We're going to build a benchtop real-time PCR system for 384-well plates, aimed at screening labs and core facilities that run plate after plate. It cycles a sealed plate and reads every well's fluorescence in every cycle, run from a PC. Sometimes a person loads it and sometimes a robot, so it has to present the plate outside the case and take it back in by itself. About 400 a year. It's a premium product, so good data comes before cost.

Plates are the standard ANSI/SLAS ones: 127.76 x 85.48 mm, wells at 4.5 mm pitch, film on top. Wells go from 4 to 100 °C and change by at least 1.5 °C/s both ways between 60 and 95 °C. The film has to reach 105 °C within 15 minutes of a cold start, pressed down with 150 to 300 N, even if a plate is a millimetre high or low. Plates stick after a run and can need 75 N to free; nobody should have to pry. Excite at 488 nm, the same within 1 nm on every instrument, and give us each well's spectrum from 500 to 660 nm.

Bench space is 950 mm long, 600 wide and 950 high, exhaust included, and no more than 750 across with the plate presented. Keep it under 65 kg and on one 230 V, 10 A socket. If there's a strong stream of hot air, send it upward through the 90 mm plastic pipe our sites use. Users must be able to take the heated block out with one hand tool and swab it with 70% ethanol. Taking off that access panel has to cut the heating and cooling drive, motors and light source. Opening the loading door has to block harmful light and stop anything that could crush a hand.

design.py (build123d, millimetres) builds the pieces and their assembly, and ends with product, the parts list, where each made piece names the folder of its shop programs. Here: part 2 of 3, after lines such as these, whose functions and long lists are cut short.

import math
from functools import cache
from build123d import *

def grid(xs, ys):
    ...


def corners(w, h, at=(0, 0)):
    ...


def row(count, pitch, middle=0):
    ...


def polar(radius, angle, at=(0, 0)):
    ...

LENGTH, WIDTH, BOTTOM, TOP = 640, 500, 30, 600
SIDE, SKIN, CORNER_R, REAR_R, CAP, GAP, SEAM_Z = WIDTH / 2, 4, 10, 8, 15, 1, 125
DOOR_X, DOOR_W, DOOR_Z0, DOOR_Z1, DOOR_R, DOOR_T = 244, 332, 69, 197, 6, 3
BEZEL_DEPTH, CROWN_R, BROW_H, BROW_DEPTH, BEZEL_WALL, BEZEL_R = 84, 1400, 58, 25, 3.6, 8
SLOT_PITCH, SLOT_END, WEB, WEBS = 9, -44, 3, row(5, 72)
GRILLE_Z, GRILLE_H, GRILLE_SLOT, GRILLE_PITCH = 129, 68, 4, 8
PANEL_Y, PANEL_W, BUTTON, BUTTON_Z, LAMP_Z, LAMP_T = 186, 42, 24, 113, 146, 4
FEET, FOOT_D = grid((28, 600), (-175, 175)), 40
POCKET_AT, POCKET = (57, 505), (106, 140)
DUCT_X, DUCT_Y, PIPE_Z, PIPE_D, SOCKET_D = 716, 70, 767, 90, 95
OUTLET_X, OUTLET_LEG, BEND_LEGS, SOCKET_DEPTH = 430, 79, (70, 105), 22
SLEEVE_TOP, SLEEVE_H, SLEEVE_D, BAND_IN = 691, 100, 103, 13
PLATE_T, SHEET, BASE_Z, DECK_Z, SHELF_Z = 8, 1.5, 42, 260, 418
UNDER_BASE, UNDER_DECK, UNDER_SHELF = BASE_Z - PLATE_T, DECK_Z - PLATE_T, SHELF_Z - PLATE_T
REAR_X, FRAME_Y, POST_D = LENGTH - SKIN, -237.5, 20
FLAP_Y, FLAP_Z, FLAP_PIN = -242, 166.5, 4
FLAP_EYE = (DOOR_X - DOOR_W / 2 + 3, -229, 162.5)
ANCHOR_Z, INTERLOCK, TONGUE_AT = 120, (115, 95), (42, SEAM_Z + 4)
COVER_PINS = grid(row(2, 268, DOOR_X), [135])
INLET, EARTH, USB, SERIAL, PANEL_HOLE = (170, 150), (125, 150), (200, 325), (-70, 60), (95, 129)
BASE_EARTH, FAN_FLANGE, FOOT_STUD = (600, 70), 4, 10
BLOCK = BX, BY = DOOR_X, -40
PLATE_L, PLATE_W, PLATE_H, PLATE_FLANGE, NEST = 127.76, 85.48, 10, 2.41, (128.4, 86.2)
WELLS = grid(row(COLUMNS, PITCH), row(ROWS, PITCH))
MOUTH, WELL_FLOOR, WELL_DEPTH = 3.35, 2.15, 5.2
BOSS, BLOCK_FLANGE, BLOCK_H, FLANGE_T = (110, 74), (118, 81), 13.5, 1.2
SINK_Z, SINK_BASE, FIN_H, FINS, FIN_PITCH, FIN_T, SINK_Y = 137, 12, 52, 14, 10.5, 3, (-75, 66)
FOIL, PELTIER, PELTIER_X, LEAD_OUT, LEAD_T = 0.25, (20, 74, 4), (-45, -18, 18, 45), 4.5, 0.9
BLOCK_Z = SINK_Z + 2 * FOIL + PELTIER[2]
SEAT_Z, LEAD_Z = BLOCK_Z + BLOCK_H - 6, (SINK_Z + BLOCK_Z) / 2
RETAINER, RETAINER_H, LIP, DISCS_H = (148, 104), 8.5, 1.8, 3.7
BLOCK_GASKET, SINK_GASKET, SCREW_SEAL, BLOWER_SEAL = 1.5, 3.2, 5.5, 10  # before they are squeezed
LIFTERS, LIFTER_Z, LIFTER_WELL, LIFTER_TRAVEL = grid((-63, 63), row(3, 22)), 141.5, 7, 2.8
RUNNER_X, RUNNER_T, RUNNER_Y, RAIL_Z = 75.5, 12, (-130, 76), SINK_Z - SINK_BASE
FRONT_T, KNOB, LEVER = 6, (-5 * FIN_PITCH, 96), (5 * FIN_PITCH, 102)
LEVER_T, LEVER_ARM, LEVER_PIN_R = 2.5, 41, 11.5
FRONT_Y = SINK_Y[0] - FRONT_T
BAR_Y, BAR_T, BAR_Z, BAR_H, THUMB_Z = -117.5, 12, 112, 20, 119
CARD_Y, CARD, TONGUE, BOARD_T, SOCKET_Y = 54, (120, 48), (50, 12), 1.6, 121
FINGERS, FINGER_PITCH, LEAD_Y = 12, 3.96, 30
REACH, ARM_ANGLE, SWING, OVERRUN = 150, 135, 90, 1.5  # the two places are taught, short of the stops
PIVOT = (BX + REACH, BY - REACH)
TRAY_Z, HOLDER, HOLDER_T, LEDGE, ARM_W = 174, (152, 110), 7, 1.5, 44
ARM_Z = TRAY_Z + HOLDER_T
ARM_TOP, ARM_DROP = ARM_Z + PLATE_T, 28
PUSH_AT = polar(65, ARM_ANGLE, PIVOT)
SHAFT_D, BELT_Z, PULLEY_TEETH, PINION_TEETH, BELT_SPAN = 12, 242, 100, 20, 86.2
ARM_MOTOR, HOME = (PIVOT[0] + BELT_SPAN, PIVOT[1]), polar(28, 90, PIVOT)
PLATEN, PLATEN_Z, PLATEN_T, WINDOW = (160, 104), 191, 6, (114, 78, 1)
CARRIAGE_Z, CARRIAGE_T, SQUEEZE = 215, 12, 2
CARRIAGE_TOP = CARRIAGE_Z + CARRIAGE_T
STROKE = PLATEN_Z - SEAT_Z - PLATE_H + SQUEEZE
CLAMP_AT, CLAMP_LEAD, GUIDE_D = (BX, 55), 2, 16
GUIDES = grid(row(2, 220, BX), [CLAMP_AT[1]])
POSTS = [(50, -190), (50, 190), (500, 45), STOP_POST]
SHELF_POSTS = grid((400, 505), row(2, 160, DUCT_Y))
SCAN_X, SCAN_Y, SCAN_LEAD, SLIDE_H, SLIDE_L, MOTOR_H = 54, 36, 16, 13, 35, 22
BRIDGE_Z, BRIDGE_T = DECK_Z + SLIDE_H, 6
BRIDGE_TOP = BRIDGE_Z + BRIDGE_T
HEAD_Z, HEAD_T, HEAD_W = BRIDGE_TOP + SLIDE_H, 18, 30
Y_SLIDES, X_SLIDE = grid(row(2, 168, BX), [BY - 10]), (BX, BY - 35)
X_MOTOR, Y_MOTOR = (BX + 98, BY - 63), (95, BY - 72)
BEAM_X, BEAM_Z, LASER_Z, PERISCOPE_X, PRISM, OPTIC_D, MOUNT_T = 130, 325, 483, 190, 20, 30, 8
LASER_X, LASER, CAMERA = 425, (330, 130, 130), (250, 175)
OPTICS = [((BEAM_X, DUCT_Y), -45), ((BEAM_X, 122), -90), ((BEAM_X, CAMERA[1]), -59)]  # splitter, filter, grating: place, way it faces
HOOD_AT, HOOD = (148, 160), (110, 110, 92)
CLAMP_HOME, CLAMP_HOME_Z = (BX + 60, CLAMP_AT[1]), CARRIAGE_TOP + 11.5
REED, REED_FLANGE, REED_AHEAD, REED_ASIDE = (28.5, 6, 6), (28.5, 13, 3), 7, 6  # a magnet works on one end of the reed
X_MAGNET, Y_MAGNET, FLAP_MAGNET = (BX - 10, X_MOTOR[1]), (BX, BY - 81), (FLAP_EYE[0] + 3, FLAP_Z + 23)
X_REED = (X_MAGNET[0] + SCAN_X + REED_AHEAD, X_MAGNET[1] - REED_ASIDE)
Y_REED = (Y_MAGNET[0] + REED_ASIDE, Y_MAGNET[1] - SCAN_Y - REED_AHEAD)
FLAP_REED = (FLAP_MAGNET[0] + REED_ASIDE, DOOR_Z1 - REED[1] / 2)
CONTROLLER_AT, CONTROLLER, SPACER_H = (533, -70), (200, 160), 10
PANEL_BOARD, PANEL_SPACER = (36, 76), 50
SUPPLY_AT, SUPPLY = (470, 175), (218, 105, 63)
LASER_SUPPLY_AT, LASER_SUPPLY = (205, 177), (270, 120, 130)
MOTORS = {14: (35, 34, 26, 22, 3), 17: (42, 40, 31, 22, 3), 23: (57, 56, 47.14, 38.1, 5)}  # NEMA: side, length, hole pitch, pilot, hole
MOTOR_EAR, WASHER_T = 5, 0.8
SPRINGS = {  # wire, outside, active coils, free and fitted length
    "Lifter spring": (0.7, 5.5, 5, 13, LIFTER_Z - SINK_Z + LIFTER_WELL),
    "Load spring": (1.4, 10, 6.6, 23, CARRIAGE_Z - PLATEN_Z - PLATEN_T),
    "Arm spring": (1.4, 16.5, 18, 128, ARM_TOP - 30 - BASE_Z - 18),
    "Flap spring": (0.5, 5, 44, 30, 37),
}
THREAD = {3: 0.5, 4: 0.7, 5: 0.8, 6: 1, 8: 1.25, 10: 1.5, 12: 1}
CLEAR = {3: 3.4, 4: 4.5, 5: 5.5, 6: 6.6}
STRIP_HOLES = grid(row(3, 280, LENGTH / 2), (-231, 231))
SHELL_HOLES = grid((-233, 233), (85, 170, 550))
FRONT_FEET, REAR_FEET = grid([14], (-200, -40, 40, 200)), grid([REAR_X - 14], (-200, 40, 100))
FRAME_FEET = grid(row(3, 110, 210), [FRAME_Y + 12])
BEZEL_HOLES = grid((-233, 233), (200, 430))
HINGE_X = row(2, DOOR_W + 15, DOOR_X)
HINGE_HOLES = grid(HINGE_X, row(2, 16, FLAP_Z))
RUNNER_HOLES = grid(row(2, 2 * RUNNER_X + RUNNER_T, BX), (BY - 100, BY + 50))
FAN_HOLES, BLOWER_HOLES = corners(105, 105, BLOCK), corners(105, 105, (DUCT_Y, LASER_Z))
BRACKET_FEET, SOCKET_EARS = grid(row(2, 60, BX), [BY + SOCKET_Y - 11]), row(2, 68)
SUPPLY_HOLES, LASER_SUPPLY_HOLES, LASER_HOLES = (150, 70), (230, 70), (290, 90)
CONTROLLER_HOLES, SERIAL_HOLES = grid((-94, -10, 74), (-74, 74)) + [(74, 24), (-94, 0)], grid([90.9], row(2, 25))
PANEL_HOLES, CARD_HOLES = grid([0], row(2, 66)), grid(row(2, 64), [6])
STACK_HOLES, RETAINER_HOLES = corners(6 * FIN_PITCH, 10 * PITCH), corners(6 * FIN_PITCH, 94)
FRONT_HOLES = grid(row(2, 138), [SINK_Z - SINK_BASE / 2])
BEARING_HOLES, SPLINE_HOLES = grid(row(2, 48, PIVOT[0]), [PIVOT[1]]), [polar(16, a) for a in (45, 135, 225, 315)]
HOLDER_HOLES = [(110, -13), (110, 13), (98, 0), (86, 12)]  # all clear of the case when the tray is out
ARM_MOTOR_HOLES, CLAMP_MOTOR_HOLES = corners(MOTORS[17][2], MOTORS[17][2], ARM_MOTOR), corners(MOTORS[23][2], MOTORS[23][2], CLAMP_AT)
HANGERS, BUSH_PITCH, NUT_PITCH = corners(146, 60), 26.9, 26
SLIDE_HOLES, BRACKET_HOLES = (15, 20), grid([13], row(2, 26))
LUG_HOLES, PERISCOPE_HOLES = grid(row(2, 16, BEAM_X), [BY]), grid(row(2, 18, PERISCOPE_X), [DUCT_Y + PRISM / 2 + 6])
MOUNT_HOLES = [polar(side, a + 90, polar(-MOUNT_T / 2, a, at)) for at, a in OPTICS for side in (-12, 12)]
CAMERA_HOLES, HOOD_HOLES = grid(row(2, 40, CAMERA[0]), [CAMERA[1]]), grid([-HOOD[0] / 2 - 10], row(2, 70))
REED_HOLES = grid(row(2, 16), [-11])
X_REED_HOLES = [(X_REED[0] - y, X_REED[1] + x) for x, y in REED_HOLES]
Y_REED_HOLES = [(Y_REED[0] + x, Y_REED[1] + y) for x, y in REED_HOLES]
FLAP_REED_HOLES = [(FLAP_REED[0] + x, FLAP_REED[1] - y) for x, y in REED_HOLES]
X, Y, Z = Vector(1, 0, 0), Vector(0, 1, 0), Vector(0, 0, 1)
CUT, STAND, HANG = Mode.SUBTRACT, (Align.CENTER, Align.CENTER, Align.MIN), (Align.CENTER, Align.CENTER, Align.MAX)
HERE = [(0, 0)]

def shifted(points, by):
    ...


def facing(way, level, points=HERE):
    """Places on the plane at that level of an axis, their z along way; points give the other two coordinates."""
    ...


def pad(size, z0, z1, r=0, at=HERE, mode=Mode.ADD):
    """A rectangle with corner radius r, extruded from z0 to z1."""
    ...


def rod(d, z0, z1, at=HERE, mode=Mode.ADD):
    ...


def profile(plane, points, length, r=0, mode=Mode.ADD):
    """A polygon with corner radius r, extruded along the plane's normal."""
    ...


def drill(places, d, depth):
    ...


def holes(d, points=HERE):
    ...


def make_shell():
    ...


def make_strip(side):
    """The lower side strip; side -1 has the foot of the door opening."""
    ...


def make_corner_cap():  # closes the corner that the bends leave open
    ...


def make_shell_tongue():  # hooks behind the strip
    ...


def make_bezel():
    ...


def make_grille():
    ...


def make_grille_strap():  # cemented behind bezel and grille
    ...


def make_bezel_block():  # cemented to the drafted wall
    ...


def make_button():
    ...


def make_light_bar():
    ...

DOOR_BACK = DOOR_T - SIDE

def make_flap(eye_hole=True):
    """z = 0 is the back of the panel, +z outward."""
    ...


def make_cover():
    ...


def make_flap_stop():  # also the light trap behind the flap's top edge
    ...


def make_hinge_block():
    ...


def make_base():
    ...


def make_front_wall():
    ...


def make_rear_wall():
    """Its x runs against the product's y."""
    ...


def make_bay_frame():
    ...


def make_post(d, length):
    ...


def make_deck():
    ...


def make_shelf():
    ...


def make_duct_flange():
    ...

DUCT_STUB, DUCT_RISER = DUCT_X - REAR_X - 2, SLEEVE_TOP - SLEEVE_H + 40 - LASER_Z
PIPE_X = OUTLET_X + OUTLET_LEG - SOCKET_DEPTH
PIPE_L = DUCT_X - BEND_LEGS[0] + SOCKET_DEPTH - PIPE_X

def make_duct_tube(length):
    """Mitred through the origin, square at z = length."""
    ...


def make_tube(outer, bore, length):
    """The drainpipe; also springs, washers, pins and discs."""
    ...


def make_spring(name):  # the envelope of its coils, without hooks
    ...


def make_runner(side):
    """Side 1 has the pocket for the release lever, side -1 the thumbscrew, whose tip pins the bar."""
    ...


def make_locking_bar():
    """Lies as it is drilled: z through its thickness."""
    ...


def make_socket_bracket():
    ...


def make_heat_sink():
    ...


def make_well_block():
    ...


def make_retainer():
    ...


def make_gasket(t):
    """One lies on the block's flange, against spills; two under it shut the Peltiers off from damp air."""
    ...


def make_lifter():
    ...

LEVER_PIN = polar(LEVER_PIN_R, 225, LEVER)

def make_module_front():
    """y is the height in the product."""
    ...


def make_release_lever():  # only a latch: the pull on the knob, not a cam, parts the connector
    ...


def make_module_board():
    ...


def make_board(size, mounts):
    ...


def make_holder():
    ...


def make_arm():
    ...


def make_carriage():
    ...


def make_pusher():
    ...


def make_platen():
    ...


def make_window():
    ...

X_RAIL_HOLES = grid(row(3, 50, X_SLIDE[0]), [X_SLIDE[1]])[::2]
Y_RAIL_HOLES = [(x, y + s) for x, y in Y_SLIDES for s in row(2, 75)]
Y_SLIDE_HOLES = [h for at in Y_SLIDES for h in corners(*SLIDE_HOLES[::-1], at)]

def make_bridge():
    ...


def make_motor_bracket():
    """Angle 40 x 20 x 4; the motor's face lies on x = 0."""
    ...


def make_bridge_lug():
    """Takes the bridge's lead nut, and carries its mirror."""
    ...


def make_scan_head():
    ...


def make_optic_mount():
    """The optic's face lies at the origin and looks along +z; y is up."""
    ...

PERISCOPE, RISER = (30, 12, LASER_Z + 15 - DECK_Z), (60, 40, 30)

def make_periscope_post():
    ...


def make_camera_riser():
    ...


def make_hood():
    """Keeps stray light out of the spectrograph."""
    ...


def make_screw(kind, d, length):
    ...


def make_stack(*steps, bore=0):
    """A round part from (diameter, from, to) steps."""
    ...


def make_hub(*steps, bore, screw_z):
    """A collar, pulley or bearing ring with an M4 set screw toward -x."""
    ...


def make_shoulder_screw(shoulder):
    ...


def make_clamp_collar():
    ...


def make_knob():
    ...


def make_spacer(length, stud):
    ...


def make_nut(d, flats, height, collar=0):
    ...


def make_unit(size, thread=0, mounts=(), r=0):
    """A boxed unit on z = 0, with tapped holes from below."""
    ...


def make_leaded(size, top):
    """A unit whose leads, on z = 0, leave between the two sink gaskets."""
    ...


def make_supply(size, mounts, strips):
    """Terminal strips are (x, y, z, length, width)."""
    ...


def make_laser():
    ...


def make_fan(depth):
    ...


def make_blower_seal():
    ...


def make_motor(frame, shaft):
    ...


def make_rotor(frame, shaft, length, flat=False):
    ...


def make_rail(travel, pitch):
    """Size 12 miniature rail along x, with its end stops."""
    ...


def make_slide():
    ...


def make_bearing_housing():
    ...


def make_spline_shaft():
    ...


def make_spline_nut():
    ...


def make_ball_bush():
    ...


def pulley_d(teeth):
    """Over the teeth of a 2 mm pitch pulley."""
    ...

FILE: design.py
def make_belt():
    large, small = pulley_d(PULLEY_TEETH) / 2, pulley_d(PINION_TEETH) / 2
    leave, far = math.degrees(math.acos((large - small) / BELT_SPAN)), (BELT_SPAN, 0)
    with BuildPart() as p:
        with BuildSketch():
            for t, mode in ((0.8, Mode.ADD), (0, CUT)):
                with BuildLine():
                    a = ThreePointArc(*(polar(large + t, angle) for angle in (leave, 180, -leave)))
                    b = ThreePointArc(*(polar(small + t, angle, far) for angle in (-leave, 0, leave)))
                    Line(a @ 1, b @ 0)
                    Line(b @ 1, a @ 0)
                make_face(mode=mode)
        extrude(amount=3, both=True)
    return p.part


def make_prism():
    """The mirror face passes through the origin and looks along +x."""
    half = PRISM / math.sqrt(2)
    with BuildPart() as p:
        profile(Plane.XY.offset(-PRISM / 2), [(0, -half), (0, half), (-half, 0)], PRISM)
    return p.part


def make_camera():
    with BuildPart() as p:
        add(make_unit((88, 70, 70), 6, grid(row(2, 40), [0]), 5))
        with Locations(*facing(-X, -44, [(0, 35)])):
            Cylinder(16, 45, align=STAND)
    return p.part


def make_heater():
    with BuildPart() as p:
        pad((134, 100), 0, 1.5, 4)
        pad((WINDOW[0] + 4, WINDOW[1] + 4), 0, 1.5, 4, mode=CUT)
        pad((6, 14), 1.5, 3.5, at=[(64, 0)])
    return p.part


def make_plate():
    taper = (MOUTH - WELL_FLOOR) / 2 / WELL_DEPTH
    tip = MOUTH / 2 - taper * (BLOCK_Z + BLOCK_H - SEAT_Z)
    with BuildPart() as p:
        pad((PLATE_L, PLATE_W), 0, PLATE_FLANGE, 3.2)
        pad((124, 81.7), PLATE_FLANGE, PLATE_H, 2)
        pad((122, 79.7), 0, PLATE_H - 1, 1, mode=CUT)
        with Locations(*facing(Z, 1, WELLS)):
            Cone(tip, tip + taper * (PLATE_H - 2), PLATE_H - 2, align=STAND)
        with Locations(*facing(Z, PLATE_H, WELLS)):
            Cone(tip - 0.25, 1.7, PLATE_H - 1.4, align=HANG, mode=CUT)
    return p.part


def make_snap_in(size, depth, mouth):
    """A panel part: its rim lies on z = 0, and two barbs catch behind the sheet."""
    with BuildPart() as p:
        pad((size[0] + 4, size[1] + 4), 0, 2, 2)
        pad(size, -depth, 0, 1)
        pad((size[0] + 1.6, 6), -SHEET - 2, -SHEET)
        pad(mouth, -12, 2, 2, mode=CUT)
    return p.part


def make_edge_socket():
    with BuildPart() as p:
        pad((76, 9), 0, 4)
        pad((58, 9), 4, 15)
        pad((TONGUE[0] + 0.4, BOARD_T + 0.2), 6, 15, mode=CUT)
        with BuildSketch(Plane.XY.offset(15)):
            Rectangle(TONGUE[0] + 3.4, BOARD_T + 3.2)
        extrude(amount=-1.5, taper=45, mode=CUT)
        holes(CLEAR[3], grid(SOCKET_EARS, [0]))
    return p.part


def make_clamp_nut():
    with BuildPart() as p:
        add(make_stack((16, -20, 0), (35, 0, 5), bore=10))
        holes(CLEAR[4], grid(row(2, NUT_PITCH), [0]))
    return p.part


def make_power_switch():
    with BuildPart() as p:
        pad((12, 12), 0, 3.5)
        drill(facing(Z, 3.5), 7.1, 2.3)
    return p.part


def make_interlock_switch():
    with BuildPart() as p:
        add(make_stack((15.8, -28, 0), (17, -SHEET - 2, -SHEET), (19, 0, 2)))
        drill(facing(Z, 2), 6.1, 14)
    return p.part


def make_reed_switch():
    """The reed lies along x over the origin; the leads leave toward -x."""
    with BuildPart() as p:
        pad(REED, 0, REED[2])
        pad(REED_FLANGE, 0, REED_FLANGE[2], at=[(0, -(REED[1] + REED_FLANGE[1]) / 2)])
        holes(CLEAR[3], REED_HOLES)
    return p.part


def make_foot():
    with BuildPart() as p:
        rod(FOOT_D, 0, UNDER_BASE)
        fillet(p.edges().sort_by(Axis.Z)[0], 6)
        rod(8, UNDER_BASE, UNDER_BASE + FOOT_STUD)
    return p.part


def make_card_pocket():
    with BuildPart() as p:
        pad(POCKET, 0, 0.4, 2)
        for y in (-66, 9):
            profile(Plane.XY.offset(0.4), shifted([(-49, 0), (49, 0), (49, 55), (0, 44), (-49, 55)], (0, y)), 0.8, 1.5)
            pad((93, 56), 0.4, 0.9, at=[(0, y + 30)], mode=CUT)
    return p.part


def make_elbow(along_x, along_z):
    """A drainpipe elbow with mouths toward +x and +z."""
    with BuildPart() as p:
        for d, mode in ((SOCKET_D, Mode.ADD), (PIPE_D - 4, CUT)):
            r = SOCKET_D / 2 + 0.5
            with BuildLine(Plane.XZ) as path:
                FilletPolyline((along_x, 0), (0, 0), (0, along_z), radius=r)
            with BuildSketch(Plane.YZ.offset(along_x)):
                Circle(d / 2)
            sweep(path=path.wire(), mode=mode)
        drill(facing(X, along_x) + facing(Z, along_z), PIPE_D + 0.2, SOCKET_DEPTH)
    return p.part


def make_band_clamp():
    with BuildPart() as p:
        rod(SLEEVE_D + 1.6, -6, 6)
        with Locations((0, -SLEEVE_D / 2 - 5, 0)):
            Cylinder(5.5, 20, rotation=(0, 90, 0))
            Cylinder(3.5, 17, rotation=(0, -90, 0), align=STAND)
        holes(SLEEVE_D - 0.6)
    return p.part


def make_tie_mount():
    with BuildPart() as p:
        pad((19, 19), 0, 1.5, 2)
        pad((8, 8), 1.5, 5)
        pad((5, 8), 1.5, 3.5, mode=CUT)
    return p.part


# Fastenings: standard, diameter, length, places; set screws and those of motors, arm, clamp and scanner get thread lock
ARM_FRAME = Location((*PIVOT, 0), ARM_ANGLE)
BOARD_Z, PANEL_X = BASE_Z + SPACER_H, -PANEL_SPACER - BOARD_T
CARD_Z = SINK_Z + BOARD_T / 2
LOWER_STOP, UPPER_STOP = CARRIAGE_TOP - 64 - STROKE, UNDER_DECK - 12
SCREWS = {
    "Earth screw": ("ISO4762", 4, 16, facing(-Z, UNDER_BASE, [BASE_EARTH])),
    "Fan screw": ("ISO4762", 4, 20, facing(-Z, UNDER_BASE, FAN_HOLES)),
    "Runner screw": ("ISO4762", 6, 20, facing(-Z, UNDER_BASE, RUNNER_HOLES)),
    "Supply screw": ("ISO4762", 4, 12, facing(-Z, UNDER_BASE, corners(*SUPPLY_HOLES, SUPPLY_AT) + corners(*LASER_SUPPLY_HOLES, LASER_SUPPLY_AT))),
    "Post screw": ("ISO4762", 6, 20, facing(-Z, UNDER_BASE, POSTS + GUIDES)),
    "Deck screw": ("ISO4762", 6, 20, facing(Z, DECK_Z, POSTS + GUIDES)),
    "Shelf post screw": ("ISO4762", 6, 20, facing(-Z, UNDER_DECK, SHELF_POSTS)),
    "Shelf screw": ("ISO4762", 6, 20, facing(Z, SHELF_Z, SHELF_POSTS)),
    "Laser screw": ("ISO4762", 6, 20, facing(-Z, UNDER_SHELF, corners(*LASER_HOLES, (LASER_X, DUCT_Y)))),
    "Socket bracket screw": ("ISO7380", 4, 10, facing(Z, BASE_Z + 2, BRACKET_FEET)),
    "Socket screw": ("ISO4762", 3, 8, facing(-Y, BY + SOCKET_Y - 4, shifted(grid(SOCKET_EARS, [CARD_Z]), (BX, 0)))),
    "Controller screw": ("ISO4762", 3, 8, facing(Z, BOARD_Z + BOARD_T, shifted(CONTROLLER_HOLES, CONTROLLER_AT))),
    "Lower bearing screw": ("ISO4762", 6, 14, facing(Z, BASE_Z + 6, BEARING_HOLES)),
    "Upper bearing screw": ("ISO4762", 6, 14, facing(Z, DECK_Z + 6, BEARING_HOLES)),
    "Lower set screw": ("ISO4026", 4, 5, facing(-X, PIVOT[0] - 11, [(PIVOT[1], BASE_Z + 15)])),
    "Upper set screw": ("ISO4026", 4, 5, facing(-X, PIVOT[0] - 11, [(PIVOT[1], DECK_Z + 15)])),
    "Shaft set screw": ("ISO4026", 4, 5, facing(-X, PIVOT[0] - 11, grid([PIVOT[1]], (ARM_TOP + 12, BELT_Z - 8.5)))),
    "Pinion set screw": ("ISO4026", 4, 5, facing(-X, ARM_MOTOR[0] - 7, [(ARM_MOTOR[1], BELT_Z + 7.5)])),
    "Stop set screw": ("ISO4026", 4, 5, [facing(-X, x - 13, [(y, UPPER_STOP + 6)])[0] for x, y in GUIDES]),
    "Arm screw": ("ISO4762", 4, 12, [ARM_FRAME * at for at in facing(Z, ARM_TOP + 6, SPLINE_HOLES)]),
    "Holder screw": ("ISO1580", 4, 14, [ARM_FRAME * at for at in facing(Z, ARM_TOP, HOLDER_HOLES)]),
    "Bush screw": ("ISO4762", 4, 16, facing(Z, CARRIAGE_TOP + 6, [h for g in GUIDES for h in corners(BUSH_PITCH, BUSH_PITCH, g)])),
    "Pusher screw": ("ISO4762", 6, 25, facing(Z, CARRIAGE_TOP, [PUSH_AT])),
    "Clamp nut screw": ("ISO4762", 4, 16, facing(Z, CARRIAGE_TOP + 5, grid(row(2, NUT_PITCH, BX), [CLAMP_AT[1]]))),
    "Clamp motor screw": ("ISO4762", 4, 12, facing(Z, DECK_Z + MOTOR_EAR, CLAMP_MOTOR_HOLES)),
    "Arm motor screw": ("ISO4762", 3, 12, facing(-Z, UNDER_DECK - WASHER_T, ARM_MOTOR_HOLES)),
    "X motor screw": ("ISO4762", 3, 8, facing(-X, X_MOTOR[0] - 4, corners(MOTORS[14][2], MOTORS[14][2], (X_MOTOR[1], BRIDGE_TOP + MOTOR_H)))),
    "Y motor screw": ("ISO4762", 3, 8, facing(Y, Y_MOTOR[1] + 4, corners(MOTORS[14][2], MOTORS[14][2], (Y_MOTOR[0], DECK_Z + MOTOR_H)))),
    "X bracket screw": ("ISO7380", 4, 10, facing(Z, BRIDGE_TOP + 4, shifted([(-x, y) for x, y in BRACKET_HOLES], X_MOTOR))),
    "Y bracket screw": ("ISO7380", 4, 10, facing(Z, DECK_Z + 4, shifted([(y, x) for x, y in BRACKET_HOLES], Y_MOTOR))),
    "X rail screw": ("ISO4762", 3, 8, facing(Z, BRIDGE_TOP + 3.5, X_RAIL_HOLES)),
    "Y rail screw": ("ISO4762", 3, 10, facing(Z, DECK_Z + 3.5, Y_RAIL_HOLES)),
    "X reed screw": ("ISO4762", 3, 8, facing(Z, BRIDGE_TOP + REED_FLANGE[2], X_REED_HOLES)),
    "Y reed screw": ("ISO4762", 3, 8, facing(Z, DECK_Z + REED_FLANGE[2], Y_REED_HOLES)),
    "Bridge screw": ("ISO4762", 3, 8, facing(Z, BRIDGE_TOP - 1, Y_SLIDE_HOLES)),
    "Head screw": ("ISO4762", 3, 16, facing(Z, HEAD_Z + HEAD_T - 5, corners(*SLIDE_HOLES, X_SLIDE))),
    "Lug screw": ("ISO4762", 4, 16, facing(-Z, BRIDGE_Z, LUG_HOLES)),
    "Mount screw": ("ISO4762", 4, 16, facing(-Z, UNDER_DECK, MOUNT_HOLES + PERISCOPE_HOLES)),
    "Camera screw": ("ISO4762", 6, 50, facing(-Z, UNDER_DECK, CAMERA_HOLES)),
    "Hood screw": ("ISO7380", 4, 8, facing(Z, DECK_Z + SHEET, shifted(HOOD_HOLES, HOOD_AT))),
    "Frame screw": ("ISO7380", 4, 8, facing(Z, BASE_Z + SHEET, FRAME_FEET)),
    "Hinge screw": ("ISO4762", 3, 8, facing(Y, FRAME_Y + SHEET, HINGE_HOLES)),
    "Front wall screw": ("ISO7380", 4, 8, facing(Z, BASE_Z + SHEET, FRONT_FEET)),
    "Rear wall screw": ("ISO7380", 4, 8, facing(Z, BASE_Z + SHEET, REAR_FEET)),
    "Bezel screw": ("ISO7380", 4, 8, facing(X, SHEET, BEZEL_HOLES)),
    "Panel spacer screw": ("ISO4762", 3, 8, facing(X, SHEET, shifted(PANEL_HOLES, (PANEL_Y, GRILLE_Z)))),
    "Panel board screw": ("ISO4762", 3, 8, facing(-X, PANEL_X, shifted(PANEL_HOLES, (PANEL_Y, GRILLE_Z)))),
    "Strip screw": ("ISO7380", 4, 10, facing(-Z, BOTTOM, STRIP_HOLES)),
    "Shell screw": ("ISO7380", 4, 10, facing(X, LENGTH, SHELL_HOLES)),
    "Duct screw": ("ISO4762", 4, 14, facing(X, REAR_X + 2, BLOWER_HOLES)),
    "Stack screw": ("ISO4762", 3, 25, facing(-Z, RAIL_Z - DISCS_H, shifted(STACK_HOLES, BLOCK))),
    "Retainer screw": ("ISO4762", 3, 20, facing(-Z, RAIL_Z, shifted(RETAINER_HOLES, BLOCK))),
    "Module board screw": ("ISO4762", 3, 8, facing(Z, SINK_Z + BOARD_T, shifted(CARD_HOLES, (BX, BY + CARD_Y)))),
    "Module front screw": ("ISO4762", 4, 12, facing(-Y, BY + FRONT_Y, shifted(FRONT_HOLES, (BX, 0)))),
}


def screws(name):
    *size, places = SCREWS[name]
    return copies(places, make_screw(*size))


def copies(places, piece):
    return [place * piece for place in places]


def mirror_at(point, normal, edge):
    return Plane(point, x_dir=normal, z_dir=edge).location


# Cable tie mounts: the copy that each is stuck on, place, the way it faces, the way of the bundle
WALL_X = REAR_X - SHEET
TIES = {
    "bay 1": ("Base-1", (410, 60, BASE_Z), Z, Y), "bay 2": ("Base-1", (350, 100, BASE_Z), Z, X),
    "panel 1": ("Base-1", (190, 100, BASE_Z), Z, X), "panel 2": ("Base-1", (70, 100, BASE_Z), Z, X),
    "panel 3": ("Front wall-1", (0, 135, GRILLE_Z), -X, Y), "panel 0": ("Base-1", (520, 35, BASE_Z), Z, X),
    "door 1": ("Base-1", (365, -95, BASE_Z), Z, Y), "door 2": ("Base-1", (305, -192, BASE_Z), Z, X), "door 3": ("Base-1", (160, -192, BASE_Z), Z, X),
    "deck 1": ("Deck-1", (505, -110, DECK_Z), Z, X), "deck 2": ("Deck-1", (445, 0, DECK_Z), Z, Y), "deck 3": ("Deck-1", (385, 110, DECK_Z), Z, X),
    "deck 4": ("Deck-1", (445, -185, DECK_Z), Z, Y), "deck 5": ("Deck-1", (320, -205, DECK_Z), Z, X), "deck 6": ("Deck-1", (175, -205, DECK_Z), Z, X),
    "rear 1": ("Rear wall-1", (WALL_X, -25, 145), -X, Z), "rear 2": ("Rear wall-1", (WALL_X, -25, 245), -X, Z), "rear 3": ("Rear wall-1", (WALL_X, -25, 345), -X, Z),
    "mains": ("DC supply-1", (490, 175, BASE_Z + SUPPLY[2]), Z, X), "usb": ("Deck-1", (455, 200, DECK_Z), Z, X),
    **{f"remote {i + 1}": ("DC supply-1", (x, SUPPLY_AT[1] - SUPPLY[1] / 2, 90), -Y, X) for i, x in enumerate((520, 420))},
    "platen": ("Carriage-1", (BX + 95, BY + 60, CARRIAGE_Z), -Z, X), "x motor": ("Scan motor-1", (X_MOTOR[0] + 11, X_MOTOR[1], BRIDGE_TOP + MOTOR_H + MOTORS[14][0] / 2), Z, Y),
    "flap": ("Bay frame-1", (66, FRAME_Y + SHEET, 135), Y, Z),
}

if __name__ == "__main__":
    door = Plane.XZ.offset(-DOOR_BACK).location * Pos(DOOR_X, 0)
    rear_corners = facing(X, LENGTH - REAR_R, [(SIDE, TOP), (-SIDE, TOP), (-SIDE, BOTTOM), (SIDE, BOTTOM)])
    module_front = Pos(*BLOCK) * Plane.XZ.offset(-SINK_Y[0]).location
    lever = module_front * Pos(*LEVER, FRONT_T)
    tab = (lever * Pos(-LEVER_ARM - 4, 0, 12)).position
    panel = Plane((-PANEL_SPACER, PANEL_Y, GRILLE_Z), x_dir=-Y, z_dir=-X).location
    button = panel * Pos(0, BUTTON_Z - GRILLE_Z, BOARD_T)
    crown = Pos(CROWN_R - BEZEL_DEPTH - GAP, 0, GRILLE_Z)
    straps = [crown * Rot(Z=-math.degrees(math.asin(y / CROWN_R))) * Plane.YZ.offset(BEZEL_WALL - CROWN_R).location for y in WEBS]
    optics = [Plane((*at, BEAM_Z), x_dir=polar(1, a + 90), z_dir=polar(1, a)).location for at, a in OPTICS]
    (interlock,), (clamp_motor, arm_motor) = facing(-Y, FRAME_Y, [INTERLOCK]), facing(-Z, DECK_Z, [CLAMP_AT, ARM_MOTOR])
    x_motor = facing(-X, X_MOTOR[0], [(X_MOTOR[1], BRIDGE_TOP + MOTOR_H)])[0]
    y_motor = facing(Y, Y_MOTOR[1], [(Y_MOTOR[0], DECK_Z + MOTOR_H)])[0]
    reeds = [Location((*X_REED, BRIDGE_TOP), 90), Pos(*Y_REED, DECK_Z), *facing(Y, FRAME_Y + SHEET, [FLAP_REED])]
    y_slides = [Location((*at, DECK_Z), 90) for at in Y_SLIDES]
    bearings = [Pos(*PIVOT, z) for z in (BASE_Z, DECK_Z)]
    earth = facing(-X, REAR_X, [EARTH])[0]
    anchor = facing(Y, FRAME_Y, [(FLAP_EYE[0], ANCHOR_Z)])[0]
    bolt = facing(-Y, BY + BAR_Y, [(BX, BAR_Z + BAR_H / 2)])[0]
    thumb = facing(-Y, BY + RUNNER_Y[0], [(BX - RUNNER_X - RUNNER_T / 2, THUMB_Z)])[0]
    large, small = pulley_d(PULLEY_TEETH), pulley_d(PINION_TEETH)
    lifters, hangers, stack = shifted(LIFTERS, BLOCK), shifted(HANGERS, BLOCK), shifted(STACK_HOLES, BLOCK)

    assembly = Compound(children=[
        Pos(0, 0, UNDER_BASE) * make_base(),  # Base-1
        *copies(facing(Z, 0, FEET), make_foot()),  # Foot
        Location() * make_shell(),  # Shell-1
        Location() * make_strip(-1),  # Door strip-1
        Location() * make_strip(1),  # Side strip-1
        *copies([at * Rot(Z=90 * i) for i, at in enumerate(rear_corners)], make_corner_cap()),  # Corner cap
        *copies(facing(Y, SKIN - SIDE, [TONGUE_AT]) + facing(-Y, SIDE - SKIN, [TONGUE_AT]), make_shell_tongue()),  # Shell tongue
        facing(-Y, -SIDE, [POCKET_AT])[0] * make_card_pocket(),  # Card pocket-1
        Pos(-GAP, 0) * make_bezel(),  # Bezel-1
        Pos(-GAP, 0) * make_grille(),  # Grille-1
        *copies(straps, make_grille_strap()),  # Grille strap
        *copies([Pos(0, y, z) * Rot(X=180 * (y < 0)) for y, z in BEZEL_HOLES], make_bezel_block()),  # Bezel block
        *copies(facing(X, 0, BEZEL_HOLES), make_stack((5, -6, 0), bore=4)),  # Bezel insert
        Plane.YZ.location * make_front_wall(),  # Front wall-1
        facing(X, 0, [PANEL_HOLE])[0] * make_stack((30, -2, 0), (25, 0, SHEET), (30, SHEET, SHEET + 2), bore=20),  # Wall grommet-1
        *copies(facing(-X, 0, shifted(PANEL_HOLES, (PANEL_Y, GRILLE_Z))), make_spacer(PANEL_SPACER, False)),  # Panel spacer
        panel * make_board(PANEL_BOARD, PANEL_HOLES),  # Panel board-1
        button * make_power_switch(),  # Power switch-1
        button * make_stack((7, 1.5, 4.3), (3.95, 4.3, 7.3)),  # Switch stem-1
        button * Pos(0, 0, 4.8) * make_button(),  # Button-1
        *copies([Pos(PANEL_X - 11, PANEL_Y, z - LAMP_T / 2) for z in row(3, LAMP_T, LAMP_Z)], make_light_bar()),  # Light bar
        Plane((REAR_X, 0, 0), x_dir=-Y, z_dir=-X).location * make_rear_wall(),  # Rear wall-1
        *copies(facing(-X, WALL_X, SHELL_HOLES), make_stack((5.4, -0.9, 0), (7.9, 0, 2), bore=4)),  # Wall clinch nut
        facing(X, REAR_X, [INLET])[0] * make_snap_in((27.6, 47.6), 45, (22, 30)),  # Mains inlet-1
        facing(X, REAR_X, [USB])[0] * make_snap_in((14.6, 19.1), 28, (9, 9)),  # USB coupler-1
        earth * make_tube(4, 0, 12),  # Earth stud-1
        *copies([earth * Pos(0, 0, SHEET + 1), Pos(*BASE_EARTH, BASE_Z + 1)], make_nut(4, 7, 5, 1.5)),  # Earth nut
        Pos(0, FRAME_Y) * make_bay_frame(),  # Bay frame-1
        door * make_flap(),  # Flap-1
        facing(Y, DOOR_BACK, [FLAP_MAGNET])[0] * make_tube(6, 0, 4),  # Flap magnet-1
        *copies(reeds, make_reed_switch()),  # Reed switch
        *copies(facing(Y, FRAME_Y, FLAP_REED_HOLES), make_tube(3, 0, 10)),  # Reed stud
        *copies(facing(Y, FRAME_Y + SHEET + REED_FLANGE[2], FLAP_REED_HOLES), make_nut(3, 5.5, 4, 1.6)),  # Reed nut
        *copies(facing(-Y, FRAME_Y, grid(HINGE_X, [FLAP_Z])), make_hinge_block()),  # Hinge block
        anchor * make_tube(4, 0, 18),  # Spring stud-1
        anchor * Pos(0, 0, 11.2) * make_nut(4, 7, 5, 1.5),  # Spring nut-1
        Pos(*FLAP_EYE[:2], ANCHOR_Z + 2) * make_spring("Flap spring"),  # Flap spring-1
        facing(-Y, FRAME_Y, [(DOOR_X, DOOR_Z1 - 3.5)])[0] * make_flap_stop(),  # Flap stop-1
        door * make_cover(),  # Access cover-1
        *copies(facing(Y, FRAME_Y, COVER_PINS), make_stack((15, -2, 0), (12, 0, SHEET), (15, SHEET, SHEET + 2), bore=7)),  # Cover grommet
        interlock * make_interlock_switch(),  # Interlock switch-1
        interlock * make_stack((6, -11, FRAME_Y - DOOR_BACK)),  # Interlock plunger-1
        Pos(*BLOCK, BASE_Z) * make_fan(25),  # Sink fan-1
        *copies(facing(Z, BASE_Z + FAN_FLANGE, FAN_HOLES) + facing(-X, WALL_X - FAN_FLANGE, BLOWER_HOLES), make_nut(4, 7, 5, 1.5)),  # Fan nut
        Pos(*BLOCK, BASE_Z) * make_runner(-1),  # Left runner-1
        Pos(*BLOCK, BASE_Z) * make_runner(1),  # Right runner-1
        *copies(facing(Z, RAIL_Z - 5, grid(row(2, 2 * RUNNER_X + 8, BX), [BY + SINK_Y[1] + 2])), make_tube(4, 0, 16)),  # Runner pin
        Pos(BX, BY + SOCKET_Y, BASE_Z) * make_socket_bracket(),  # Socket bracket-1
        *copies(facing(Y, BY + SOCKET_Y + 2, shifted(grid(SOCKET_EARS, [CARD_Z]), (BX, 0))), make_stack((4.2, -0.9, 0), (6.3, 0, 1.5), bore=3)),  # Socket clinch nut
        facing(-Y, BY + SOCKET_Y, [(BX, CARD_Z)])[0] * make_edge_socket(),  # Bay socket-1
        facing(-Y, BY + BAR_Y + BAR_T, [(BX, BAR_Z + BAR_H / 2)])[0] * make_locking_bar(),  # Locking bar-1
        bolt * make_screw("ISO4762", 10, 30),  # Locking bolt-1
        thumb * make_stack((5, -16, 0), (8, 0, 8), (11, 8, 18)),  # Thumbscrew-1
        Pos(*BLOCK, SINK_Z) * make_heat_sink(),  # Heat sink-1
        *copies([Pos(BX + x, BY, z) for z in (SINK_Z, BLOCK_Z - FOIL) for x in PELTIER_X], make_unit((*PELTIER[:2], FOIL))),  # Thermal pad
        *copies([Pos(BX + x, BY, LEAD_Z) for x in PELTIER_X], make_leaded(PELTIER, PELTIER[2] / 2)),  # Peltier
        Pos(*BLOCK, BLOCK_Z) * make_well_block(),  # Well block-1
        Pos(BX - 2.5, BY + 17, LEAD_Z) * make_leaded((3, 40, 3), BLOCK_Z - LEAD_Z),  # Block sensor-1
        Pos(BX + 2.5, BY + 29, LEAD_Z) * make_leaded((4, 16, 3), BLOCK_Z - LEAD_Z),  # Block cut-out-1
        Pos(*BLOCK, BLOCK_Z + FLANGE_T) * make_gasket(BLOCK_GASKET),  # Block gasket-1
        *copies([Pos(*BLOCK, z) for z in row(2, (SINK_GASKET + BLOCK_Z - SINK_Z) / 3, LEAD_Z - SINK_GASKET / 2)], make_gasket(SINK_GASKET)),  # Sink gasket
        *copies(facing(Z, LEAD_Z - SCREW_SEAL / 2, stack), make_tube(6, 3, SCREW_SEAL)),  # Screw seal
        Pos(*BLOCK, SINK_Z) * make_retainer(),  # Retainer-1
        *copies(facing(-Z, RAIL_Z, stack), make_tube(6, 3.2, DISCS_H)),  # Spring washer stack
        *copies(facing(Z, LIFTER_Z, lifters), make_lifter()),  # Lifter
        *copies(facing(Z, SINK_Z - LIFTER_WELL, lifters), make_spring("Lifter spring")),  # Lifter spring
        Pos(BX, BY + CARD_Y, SINK_Z) * make_module_board(),  # Module board-1
        module_front * make_module_front(),  # Module front-1
        module_front * Pos(*KNOB, FRONT_T) * make_knob(),  # Module knob-1
        module_front * Pos(0, BAR_Z + BAR_H / 2, FRONT_T) * make_tube(16, 0, 8),  # Bolt bumper-1
        module_front * Pos(*LEVER_PIN) * make_tube(4, 0, 10),  # Lever pin-1
        lever * make_release_lever(),  # Release lever-1
        lever * Pos(0, 0, LEVER_T) * make_tube(12, 6.4, 0.5),  # Wave washer-1
        lever * make_shoulder_screw(LEVER_T + 0.7),  # Lever pivot-1
        *copies(bearings, make_bearing_housing()),  # Bearing housing
        *copies(bearings, make_hub((22, 1, 18), (28, 2, 10), bore=SHAFT_D, screw_z=15)),  # Bearing ring
        Pos(*PIVOT, BASE_Z + 2) * make_spline_shaft(),  # Spline shaft-1
        Pos(*PIVOT, ARM_TOP) * make_spline_nut(),  # Spline nut-1
        Pos(*PIVOT, BASE_Z + 18) * make_spring("Arm spring"),  # Arm spring-1
        Pos(*PIVOT, ARM_TOP + 6) * make_hub((22, 0, 12), bore=SHAFT_D, screw_z=6),  # Shaft collar-1
        Pos(*PIVOT, BELT_Z) * make_hub((24, -12, -4.5), (large + 4, -4.5, -3.5), (large, -3.5, 3.5), (large + 4, 3.5, 4.5), bore=SHAFT_D, screw_z=-8.5),  # Arm pulley-1
        Pos(*ARM_MOTOR, BELT_Z) * make_hub((16, -4.5, -3.5), (small, -3.5, 3.5), (16, 3.5, 11.5), bore=5, screw_z=7.5),  # Motor pulley-1
        Pos(*PIVOT, BELT_Z) * make_belt(),  # Belt-1
        Pos(*HOME, BELT_Z + 4.5) * make_tube(6, 0, 3),  # Home magnet-1
        Pos(*CLAMP_HOME, CARRIAGE_TOP) * make_tube(6, 0, 3),  # Home magnet-2
        Pos(*X_MAGNET, HEAD_Z - 3) * make_tube(6, 0, 3),  # Home magnet-3
        Pos(*Y_MAGNET, BRIDGE_Z - 3) * make_tube(6, 0, 3),  # Home magnet-4
        *copies([Pos(*HOME, UNDER_DECK - 1), Pos(*CLAMP_HOME, CLAMP_HOME_Z)], make_tube(8, 0, 30)),  # Home sensor
        *copies(facing(Z, DECK_Z, [HOME, CLAMP_HOME]), make_nut(8, 13, 4)),  # Sensor nut
        arm_motor * make_motor(17, 5),  # Arm motor-1
        *copies(facing(-Z, UNDER_DECK, ARM_MOTOR_HOLES), make_tube(9, 3.2, WASHER_T)),  # Motor washer
        arm_motor * make_rotor(17, 5, 24, flat=True),  # Arm motor shaft-1
        ARM_FRAME * Pos(0, 0, ARM_Z) * make_arm(),  # Arm-1

        Pos(*BLOCK, TRAY_Z) * make_holder(),  # Holder-1
        Pos(*BLOCK, TRAY_Z + LEDGE) * make_plate(),  # PCR plate-1
        *copies(facing(Z, BASE_Z, POSTS), make_post(POST_D, UNDER_DECK - BASE_Z)),  # Deck post
        *copies(facing(Z, BASE_Z, GUIDES), make_post(GUIDE_D, UNDER_DECK - BASE_Z)),  # Guide column
        *copies(facing(Z, UPPER_STOP, GUIDES), make_hub((28, 0, 12), bore=GUIDE_D, screw_z=6)),  # Stop collar
        *copies([Location((*at, LOWER_STOP - 13), 180 * i) for i, at in enumerate(GUIDES)], make_clamp_collar()),  # Clamp collar
        Pos(*BLOCK, CARRIAGE_Z) * make_carriage(),  # Carriage-1
        *copies(facing(Z, CARRIAGE_TOP, GUIDES), make_ball_bush()),  # Ball bush
        Pos(*CLAMP_AT, CARRIAGE_TOP) * make_clamp_nut(),  # Clamp nut-1
        facing(-Z, CARRIAGE_Z, [PUSH_AT])[0] * make_pusher(),  # Pusher-1
        clamp_motor * make_motor(23, 10),  # Clamp motor-1
        clamp_motor * make_rotor(23, 10, 90),  # Clamp lead screw-1
        Pos(*BLOCK, PLATEN_Z) * make_platen(),  # Platen-1
        Pos(*BLOCK, PLATEN_Z + PLATEN_T - WINDOW[2]) * make_window(),  # Window-1
        Pos(*BLOCK, PLATEN_Z + PLATEN_T) * make_heater(),  # Platen heater-1
        *copies(facing(Z, PLATEN_Z + PLATEN_T, hangers), make_spring("Load spring")),  # Load spring
        *copies(facing(Z, PLATEN_Z + PLATEN_T, hangers), make_shoulder_screw(CARRIAGE_TOP - PLATEN_Z - PLATEN_T)),  # Platen hanger
        Pos(0, 0, UNDER_DECK) * make_deck(),  # Deck-1
        *copies(y_slides, make_rail(SCAN_Y, 75)),  # Y rail
        *copies(y_slides, make_slide()),  # Y slide
        Pos(0, 0, BRIDGE_Z) * make_bridge(),  # Bridge-1
        Pos(BEAM_X, BY, BRIDGE_TOP) * make_bridge_lug(),  # Bridge lug-1
        Pos(*X_SLIDE, BRIDGE_TOP) * make_rail(SCAN_X, 100),  # X rail-1
        Pos(*X_SLIDE, BRIDGE_TOP) * make_slide(),  # X slide-1
        Pos(*BLOCK, HEAD_Z) * make_scan_head(),  # Scan head-1
        Pos(*BLOCK, HEAD_Z + HEAD_T - 6) * make_tube(18, 0, 5),  # Objective lens-1
        *copies([Location((*X_MOTOR, BRIDGE_TOP), 180), Location((*Y_MOTOR, DECK_Z), 90)], make_motor_bracket()),  # Motor bracket
        *copies([x_motor, y_motor], make_motor(14, 8)),  # Scan motor
        *copies([x_motor, y_motor], make_rotor(14, 8, 150)),  # Scan lead screw
        *copies(facing(X, BX + HEAD_W / 2, [(X_MOTOR[1], BRIDGE_TOP + MOTOR_H)]) + facing(-Y, BY - 12, [(Y_MOTOR[0], DECK_Z + MOTOR_H)]), make_stack((12, -10, 0), (16, 0, 10), bore=8)),  # Scan nut
        mirror_at((PERISCOPE_X, DUCT_Y, LASER_Z), X - Z, Y) * make_prism(),  # Mirror-1
        mirror_at((PERISCOPE_X, DUCT_Y, BEAM_Z), Z - X, Y) * make_prism(),  # Mirror-2
        mirror_at((BEAM_X, BY, BEAM_Z), X + Y, Z) * make_prism(),  # Mirror-3
        mirror_at((*BLOCK, BEAM_Z), -X - Z, Y) * make_prism(),  # Mirror-4
        Pos(PERISCOPE_X, PERISCOPE_HOLES[0][1], DECK_Z) * make_periscope_post(),  # Periscope post-1
        *copies(optics, make_optic_mount()),  # Optic mount
        optics[0] * make_stack((OPTIC_D, -3, 0)),  # Dichroic splitter-1
        optics[1] * make_stack((OPTIC_D, -3, 0)),  # Long-pass glass-1
        optics[2] * make_stack((OPTIC_D, -3, 0)),  # Grating-1
        Pos(*CAMERA, DECK_Z) * make_camera_riser(),  # Camera riser-1
        Pos(*CAMERA, DECK_Z + RISER[2]) * make_camera(),  # Camera-1
        Pos(*HOOD_AT, DECK_Z) * make_hood(),  # Hood-1
        *copies(facing(Z, DECK_Z, SHELF_POSTS), make_post(POST_D, UNDER_SHELF - DECK_Z)),  # Shelf post
        Pos(LASER_X, DUCT_Y, UNDER_SHELF) * make_shelf(),  # Shelf-1
        Pos(LASER_X, DUCT_Y, SHELF_Z) * make_laser(),  # Laser-1
        facing(-X, WALL_X, [(DUCT_Y, LASER_Z)])[0] * make_fan(38),  # Blower-1
        facing(X, LASER_X + LASER[0] / 2, [(DUCT_Y, LASER_Z)])[0] * make_blower_seal(),  # Blower seal-1
        Pos(*SUPPLY_AT, BASE_Z) * make_supply(SUPPLY, SUPPLY_HOLES, [(-96, 25, SUPPLY[2], 12, 32), (90, -44, SUPPLY[2], 24, 12)]),  # DC supply-1
        Pos(*LASER_SUPPLY_AT, BASE_Z) * make_supply(LASER_SUPPLY, LASER_SUPPLY_HOLES, [(141, -27, 88, 12, 32)]),  # Laser supply-1
        *copies(facing(Z, BASE_Z, shifted(CONTROLLER_HOLES, CONTROLLER_AT)), make_spacer(SPACER_H, True)),  # Board spacer
        Pos(*CONTROLLER_AT, BOARD_Z) * make_board(CONTROLLER, CONTROLLER_HOLES + SERIAL_HOLES),  # Controller board-1
        facing(X, REAR_X, [(DUCT_Y, LASER_Z)])[0] * make_duct_flange(),  # Duct flange-1
        Plane((DUCT_X, DUCT_Y, LASER_Z), x_dir=-Z, z_dir=-X).location * make_duct_tube(DUCT_STUB),  # Duct stub-1
        Pos(DUCT_X, DUCT_Y, LASER_Z) * make_duct_tube(DUCT_RISER),  # Duct riser-1
        Pos(DUCT_X, DUCT_Y, SLEEVE_TOP) * make_stack((SLEEVE_D, -SLEEVE_H, 0), (SLEEVE_D + 3, -5, 0), (SLEEVE_D + 3, -SLEEVE_H, 5 - SLEEVE_H), bore=SOCKET_D - 0.4),  # Exhaust sleeve-1
        *copies([Location((DUCT_X, DUCT_Y, SLEEVE_TOP - z), -20) for z in (SLEEVE_H - BAND_IN, BAND_IN)], make_band_clamp()),  # Band clamp
        Pos(DUCT_X, DUCT_Y, PIPE_Z) * Rot(Y=180) * make_elbow(*BEND_LEGS),  # Spigot elbow-1
        facing(X, PIPE_X, [(DUCT_Y, PIPE_Z)])[0] * make_tube(PIPE_D, PIPE_D - 4, PIPE_L),  # Drainpipe-1
        Pos(OUTLET_X, DUCT_Y, PIPE_Z) * make_elbow(OUTLET_LEG, OUTLET_LEG),  # Outlet elbow-1
        *copies([Plane(at, x_dir=along, z_dir=up).location for _, at, up, along in TIES.values()], make_tie_mount()),  # Tie mount
        *screws("Earth screw"),  # Earth screw
        *screws("Fan screw"),  # Fan screw
        *screws("Runner screw"),  # Runner screw
        *screws("Supply screw"),  # Supply screw
        *screws("Post screw"),  # Post screw
        *screws("Deck screw"),  # Deck screw
        *screws("Shelf post screw"),  # Shelf post screw
        *screws("Shelf screw"),  # Shelf screw
        *screws("Laser screw"),  # Laser screw
        *screws("Socket bracket screw"),  # Socket bracket screw
        *screws("Socket screw"),  # Socket screw
        *screws("Controller screw"),  # Controller screw
        *screws("Lower bearing screw"),  # Lower bearing screw
        *screws("Upper bearing screw"),  # Upper bearing screw
        *screws("Lower set screw"),  # Lower set screw
        *screws("Upper set screw"),  # Upper set screw
        *screws("Shaft set screw"),  # Shaft set screw
        *screws("Pinion set screw"),  # Pinion set screw
        *screws("Stop set screw"),  # Stop set screw
        *screws("Arm screw"),  # Arm screw
        *screws("Holder screw"),  # Holder screw
        *screws("Bush screw"),  # Bush screw
        *screws("Pusher screw"),  # Pusher screw
        *screws("Clamp nut screw"),  # Clamp nut screw
        *screws("Clamp motor screw"),  # Clamp motor screw
        *screws("Arm motor screw"),  # Arm motor screw
        *screws("X motor screw"),  # X motor screw
        *screws("Y motor screw"),  # Y motor screw
        *screws("X bracket screw"),  # X bracket screw
        *screws("Y bracket screw"),  # Y bracket screw
        *screws("X rail screw"),  # X rail screw
        *screws("Y rail screw"),  # Y rail screw
        *screws("X reed screw"),  # X reed screw
        *screws("Y reed screw"),  # Y reed screw
        *screws("Bridge screw"),  # Bridge screw
        *screws("Head screw"),  # Head screw
        *screws("Lug screw"),  # Lug screw
        *screws("Mount screw"),  # Mount screw
        *screws("Camera screw"),  # Camera screw
        *screws("Hood screw"),  # Hood screw
        *screws("Frame screw"),  # Frame screw
        *screws("Hinge screw"),  # Hinge screw
        *screws("Front wall screw"),  # Front wall screw
        *screws("Rear wall screw"),  # Rear wall screw
        *screws("Bezel screw"),  # Bezel screw
        *screws("Panel spacer screw"),  # Panel spacer screw
        *screws("Panel board screw"),  # Panel board screw
        *screws("Strip screw"),  # Strip screw
        *screws("Shell screw"),  # Shell screw
        *screws("Duct screw"),  # Duct screw
        *screws("Stack screw"),  # Stack screw
        *screws("Retainer screw"),  # Retainer screw
        *screws("Module board screw"),  # Module board screw
        *screws("Module front screw"),  # Module front screw
    ])

    def one(*names):
        return [f"{name}-1" for name in names]

    def every(name, count=0):
        return [f"{name}-{i + 1}" for i in range(count or len(SCREWS[name][3]))]

    def made(material, finish, *names):
        return {name: {"folder": name.lower().replace(" ", "_"), "material": material, "finish": finish} for name in names}

    def bought(name, finish, material, grams, threads=(), **more):
        return {"bought": name, "finish": finish, "material": material, "grams": grams, "threads": list(threads), **more}

    def thread(d, z0, z1, at=HERE, male=False, pitch=0):
        return [{"male": male, "d": d, "pitch": pitch or THREAD[d], "from": [*p, z0], "to": [*p, z1]} for p in at]

    def hub_thread(outer, bore, z):
        return [{"male": False, "d": 4, "pitch": THREAD[4], "from": [-outer / 2, 0, z], "to": [-bore / 2, 0, z]}]

    def motor(name, frame, grams):
        _, _, pitch, _, d = MOTORS[frame]
        return bought(name, "black paint", STEEL, grams, thread(d, 0, -10, corners(pitch, pitch)))

    def joined(how, other, *pieces):
        return [[piece, other, how] for piece in pieces]

    def joint(name, kind, on, at, axis, low, high, **more):
        return {"name": name, "type": kind, "on": on, "moves": name, "at": list(at), "axis": list(axis), "range": [low, high], **more}

    def put(pieces, way=Z, travel=60, **more):
        return {"put": pieces if isinstance(pieces, list) else [pieces], "from": list(way), "travel": travel, **more}

    def fit(name, *path):
        _, _, length, places = SCREWS[name]
        return {"put": every(name), "path": [list(move) for move in path]} if path else put(every(name), places[0].z_axis.direction, length + 2)

    def group(name, first, *steps):
        return {"group": name, "steps": [{"put": first}, *steps]}

    def act(name, moves, start, stop, grip, at, by, curve):
        return {"act": name, "joint": moves, "from": start, "to": stop, "grip": grip, "at": list(at), "hold": "Base-1", "by": by, "curve": curve, "source": "worked"}

    def fan_nuts(first, off, aside):
        return [{"put": every("Fan nut", 8)[i:i + 2], "path": [list(off * 9), list(aside * side)]} for i, side in ((first, -30), (first + 2, 30))]

    def mounts(host, way=Z):
        return put([MOUNTS[name] for name, (on, _, up, _) in TIES.items() if (on, up) == (host, way)], way)

    def ties(*names):
        return {name: {"tie": MOUNTS[name], "at": Vector(at) + up * 9, "along": along} for name in names for _, at, up, along in [TIES[name]]}

    def ports(*refs, **more):
        return {ref: {"board": "Controller board-1", "ref": ref, **more} for ref in refs}

    def braided(*via):
        return {"via": list(via), "cover": "braid"}

    def end(on, by, at, out, across, **more):
        return {"on": on, "by": by, "at": list(at), "out": out, "row": across, **more}

    def motor_end(on, place, frame):
        mouth = (place * Pos(0, -MOTORS[frame][0] / 2 - 6, 6 - MOTORS[frame][1])).position
        return end(on, "JST PH 4", mouth, -place.y_axis.direction, place.x_axis.direction)

    def reed_end(i):
        place = reeds[i - 1] * Pos(-REED[0] / 2, 0, REED[2] / 2)
        return end(f"Reed switch-{i}", "lead", place.position, -place.x_axis.direction, place.y_axis.direction, pitch=1.6)

    def wires(a, b, nets, size, colours, amps, first=(1, 1)):
        """One wire a net, on pins that count up from the first at each end."""
        return [[net, f"{a}.{first[0] + i}", f"{b}.{first[1] + i}", f"{size} {colour}", amps] for i, (net, colour) in enumerate(zip(nets.split(), colours.split()))]

    def lead(on, x, pitch, ref, *wiring):
        ends = {"unit": end(on, "lead", (BX + x, BY + PELTIER[1] / 2 + LEAD_OUT, LEAD_Z), Y, X, pitch=pitch), "pads": {"board": "Module board-1", "ref": ref}}
        return {"name": f"Leads to {ref}", "after": "Module board screw-2", "ends": ends, "runs": [["unit", 55, "pads"]], "wires": wires("unit", "pads", *wiring)}

    EYELETS = {str(FINGERS * j + i + 1): [x, BY + SOCKET_Y, z] for j, z in enumerate(row(2, -4, CARD_Z)) for i, x in enumerate(row(FINGERS, FINGER_PITCH, BX))}
    MOUNTS = dict(zip(TIES, every("Tie mount", len(TIES))))
    AL, PLATE_AL, ZINC_SHEET, STEEL, INOX, CASE, GLASS = "aluminium 6061-T6", "aluminium 5052-H32", "galvanised steel DX51D", "steel", "stainless steel 304", "ABS V0", "glass"
    GREY, DARK, BLACK = "#b4b6b4 paint", "#565b5e paint", "black anodised aluminium"
    SPLINE, BEARING = "ball spline 12 x 234 with flanged nut", "self-aligning flange ball bearing unit 12 mm"
    X_GUIDE, Y_GUIDE = "miniature linear ball guide 12 x 151", "miniature linear ball guide 12 x 115"
    ARM_DRIVE, CLAMP_DRIVE = "stepper motor NEMA 17 24 V 1 A 0.4 Nm", "stepper motor NEMA 23 24 V 1 A 0.9 Nm with lead screw Tr10x2"
    SCAN_DRIVE, BUTTON_SWITCH, DOOR_SWITCH = "stepper motor NEMA 14 24 V 1 A 0.18 Nm with lead screw Tr8x16", "tactile switch 12 x 12 2.5 N", "door interlock switch 24 V 3 A, snap-in"
    LIFTS = [f"lifter {i + 1}" for i in range(len(LIFTERS))]
    GEARING, RAISED = PULLEY_TEETH / PINION_TEETH, CARRIAGE_TOP + 6 - UPPER_STOP
    TRAY_OUT, CLAMPED = SWING * GEARING, STROKE * 360 / CLAMP_LEAD
    X_TURN, Y_TURN = SCAN_X * 360 / SCAN_LEAD, SCAN_Y * 360 / SCAN_LEAD
    OPEN, BAR_OUT = {"cover": 260}, 44
    UNLOCKED = {**OPEN, "bolt": 720, "thumbscrew": 2160}

    product = {
        "name": "384-well real-time PCR system",
        "yearly": 400,
        "pieces": {
            **made(CASE, GREY, "Shell", "Door strip", "Side strip", "Bezel", "Flap", "Access cover"),
            **made("resin", GREY, "Corner cap"),
            **made(CASE, DARK, "Grille", "Button"),
            **made(CASE, "dark grey plastic", "Shell tongue", "Grille strap", "Bezel block", "Flap stop"),
            **made("acrylic", "clear", "Light bar"),
            **made("acetal (POM)", "black plastic", "Hinge block", "Pusher"),
            **made(ZINC_SHEET, "zinc steel", "Rear wall", "Bay frame", "Socket bracket"),
            **made(ZINC_SHEET, "black paint", "Front wall"),
            **made(PLATE_AL, BLACK, "Hood"),
            **made(AL, "aluminium", "Base", "Shelf", "Deck post", "Shelf post", "Left runner", "Right runner", "Locking bar", "Module front", "Carriage", "Well block"),
            **made(AL, BLACK, "Deck", "Arm", "Holder", "Platen", "Bridge", "Bridge lug", "Scan head", "Motor bracket", "Optic mount", "Periscope post", "Camera riser"),
            **made("aluminium 6063-T6", "aluminium", "Heat sink"),
            **made("hardened shaft steel", "steel", "Guide column"),
            **made(INOX, "stainless steel", "Release lever", "Duct flange", "Duct stub", "Duct riser", *SPRINGS),
            **made("PEI", "black plastic", "Retainer"),
            **made("PEEK", "#b9a888 plastic", "Lifter"),
            **made("foam", "black rubber", "Block gasket", "Sink gasket", "Blower seal"),  # closed-cell silicone foam, good to 200 C
            **made("borosilicate glass 3.3", "clear", "Window"),
            **made("PVC", "#f0efe8 plastic", "Drainpipe"),
            **made("FR4", "green", "Controller board", "Module board", "Panel board"),
            **{name: {"bought": f"{kind} M{d}x{length}"} for name, (kind, d, length, _) in SCREWS.items()},
            "Holder screw": bought("slotted pan head screw ISO 1580 M4 x 14", "stainless steel", INOX, 2, thread(4, 0, -14, male=True)),
            "Locking bolt": {"bought": "ISO4762 M10x30"},
            "Bezel insert": {"bought": "INSERT M4x6"},
            "Wall clinch nut": {"bought": "CLINCH M4"},
            "Socket clinch nut": {"bought": "CLINCH M3"},
            "Earth stud": {"bought": "STUD M4x12"},
            "Spring stud": {"bought": "STUD M4x18"},
            "Spring nut": {"bought": "ISO10511 M4"},
            "Reed stud": {"bought": "STUD M3x10"},
            "Reed nut": {"bought": "ISO10511 M3"},
            "Earth nut": {"bought": "ISO10511 M4"},
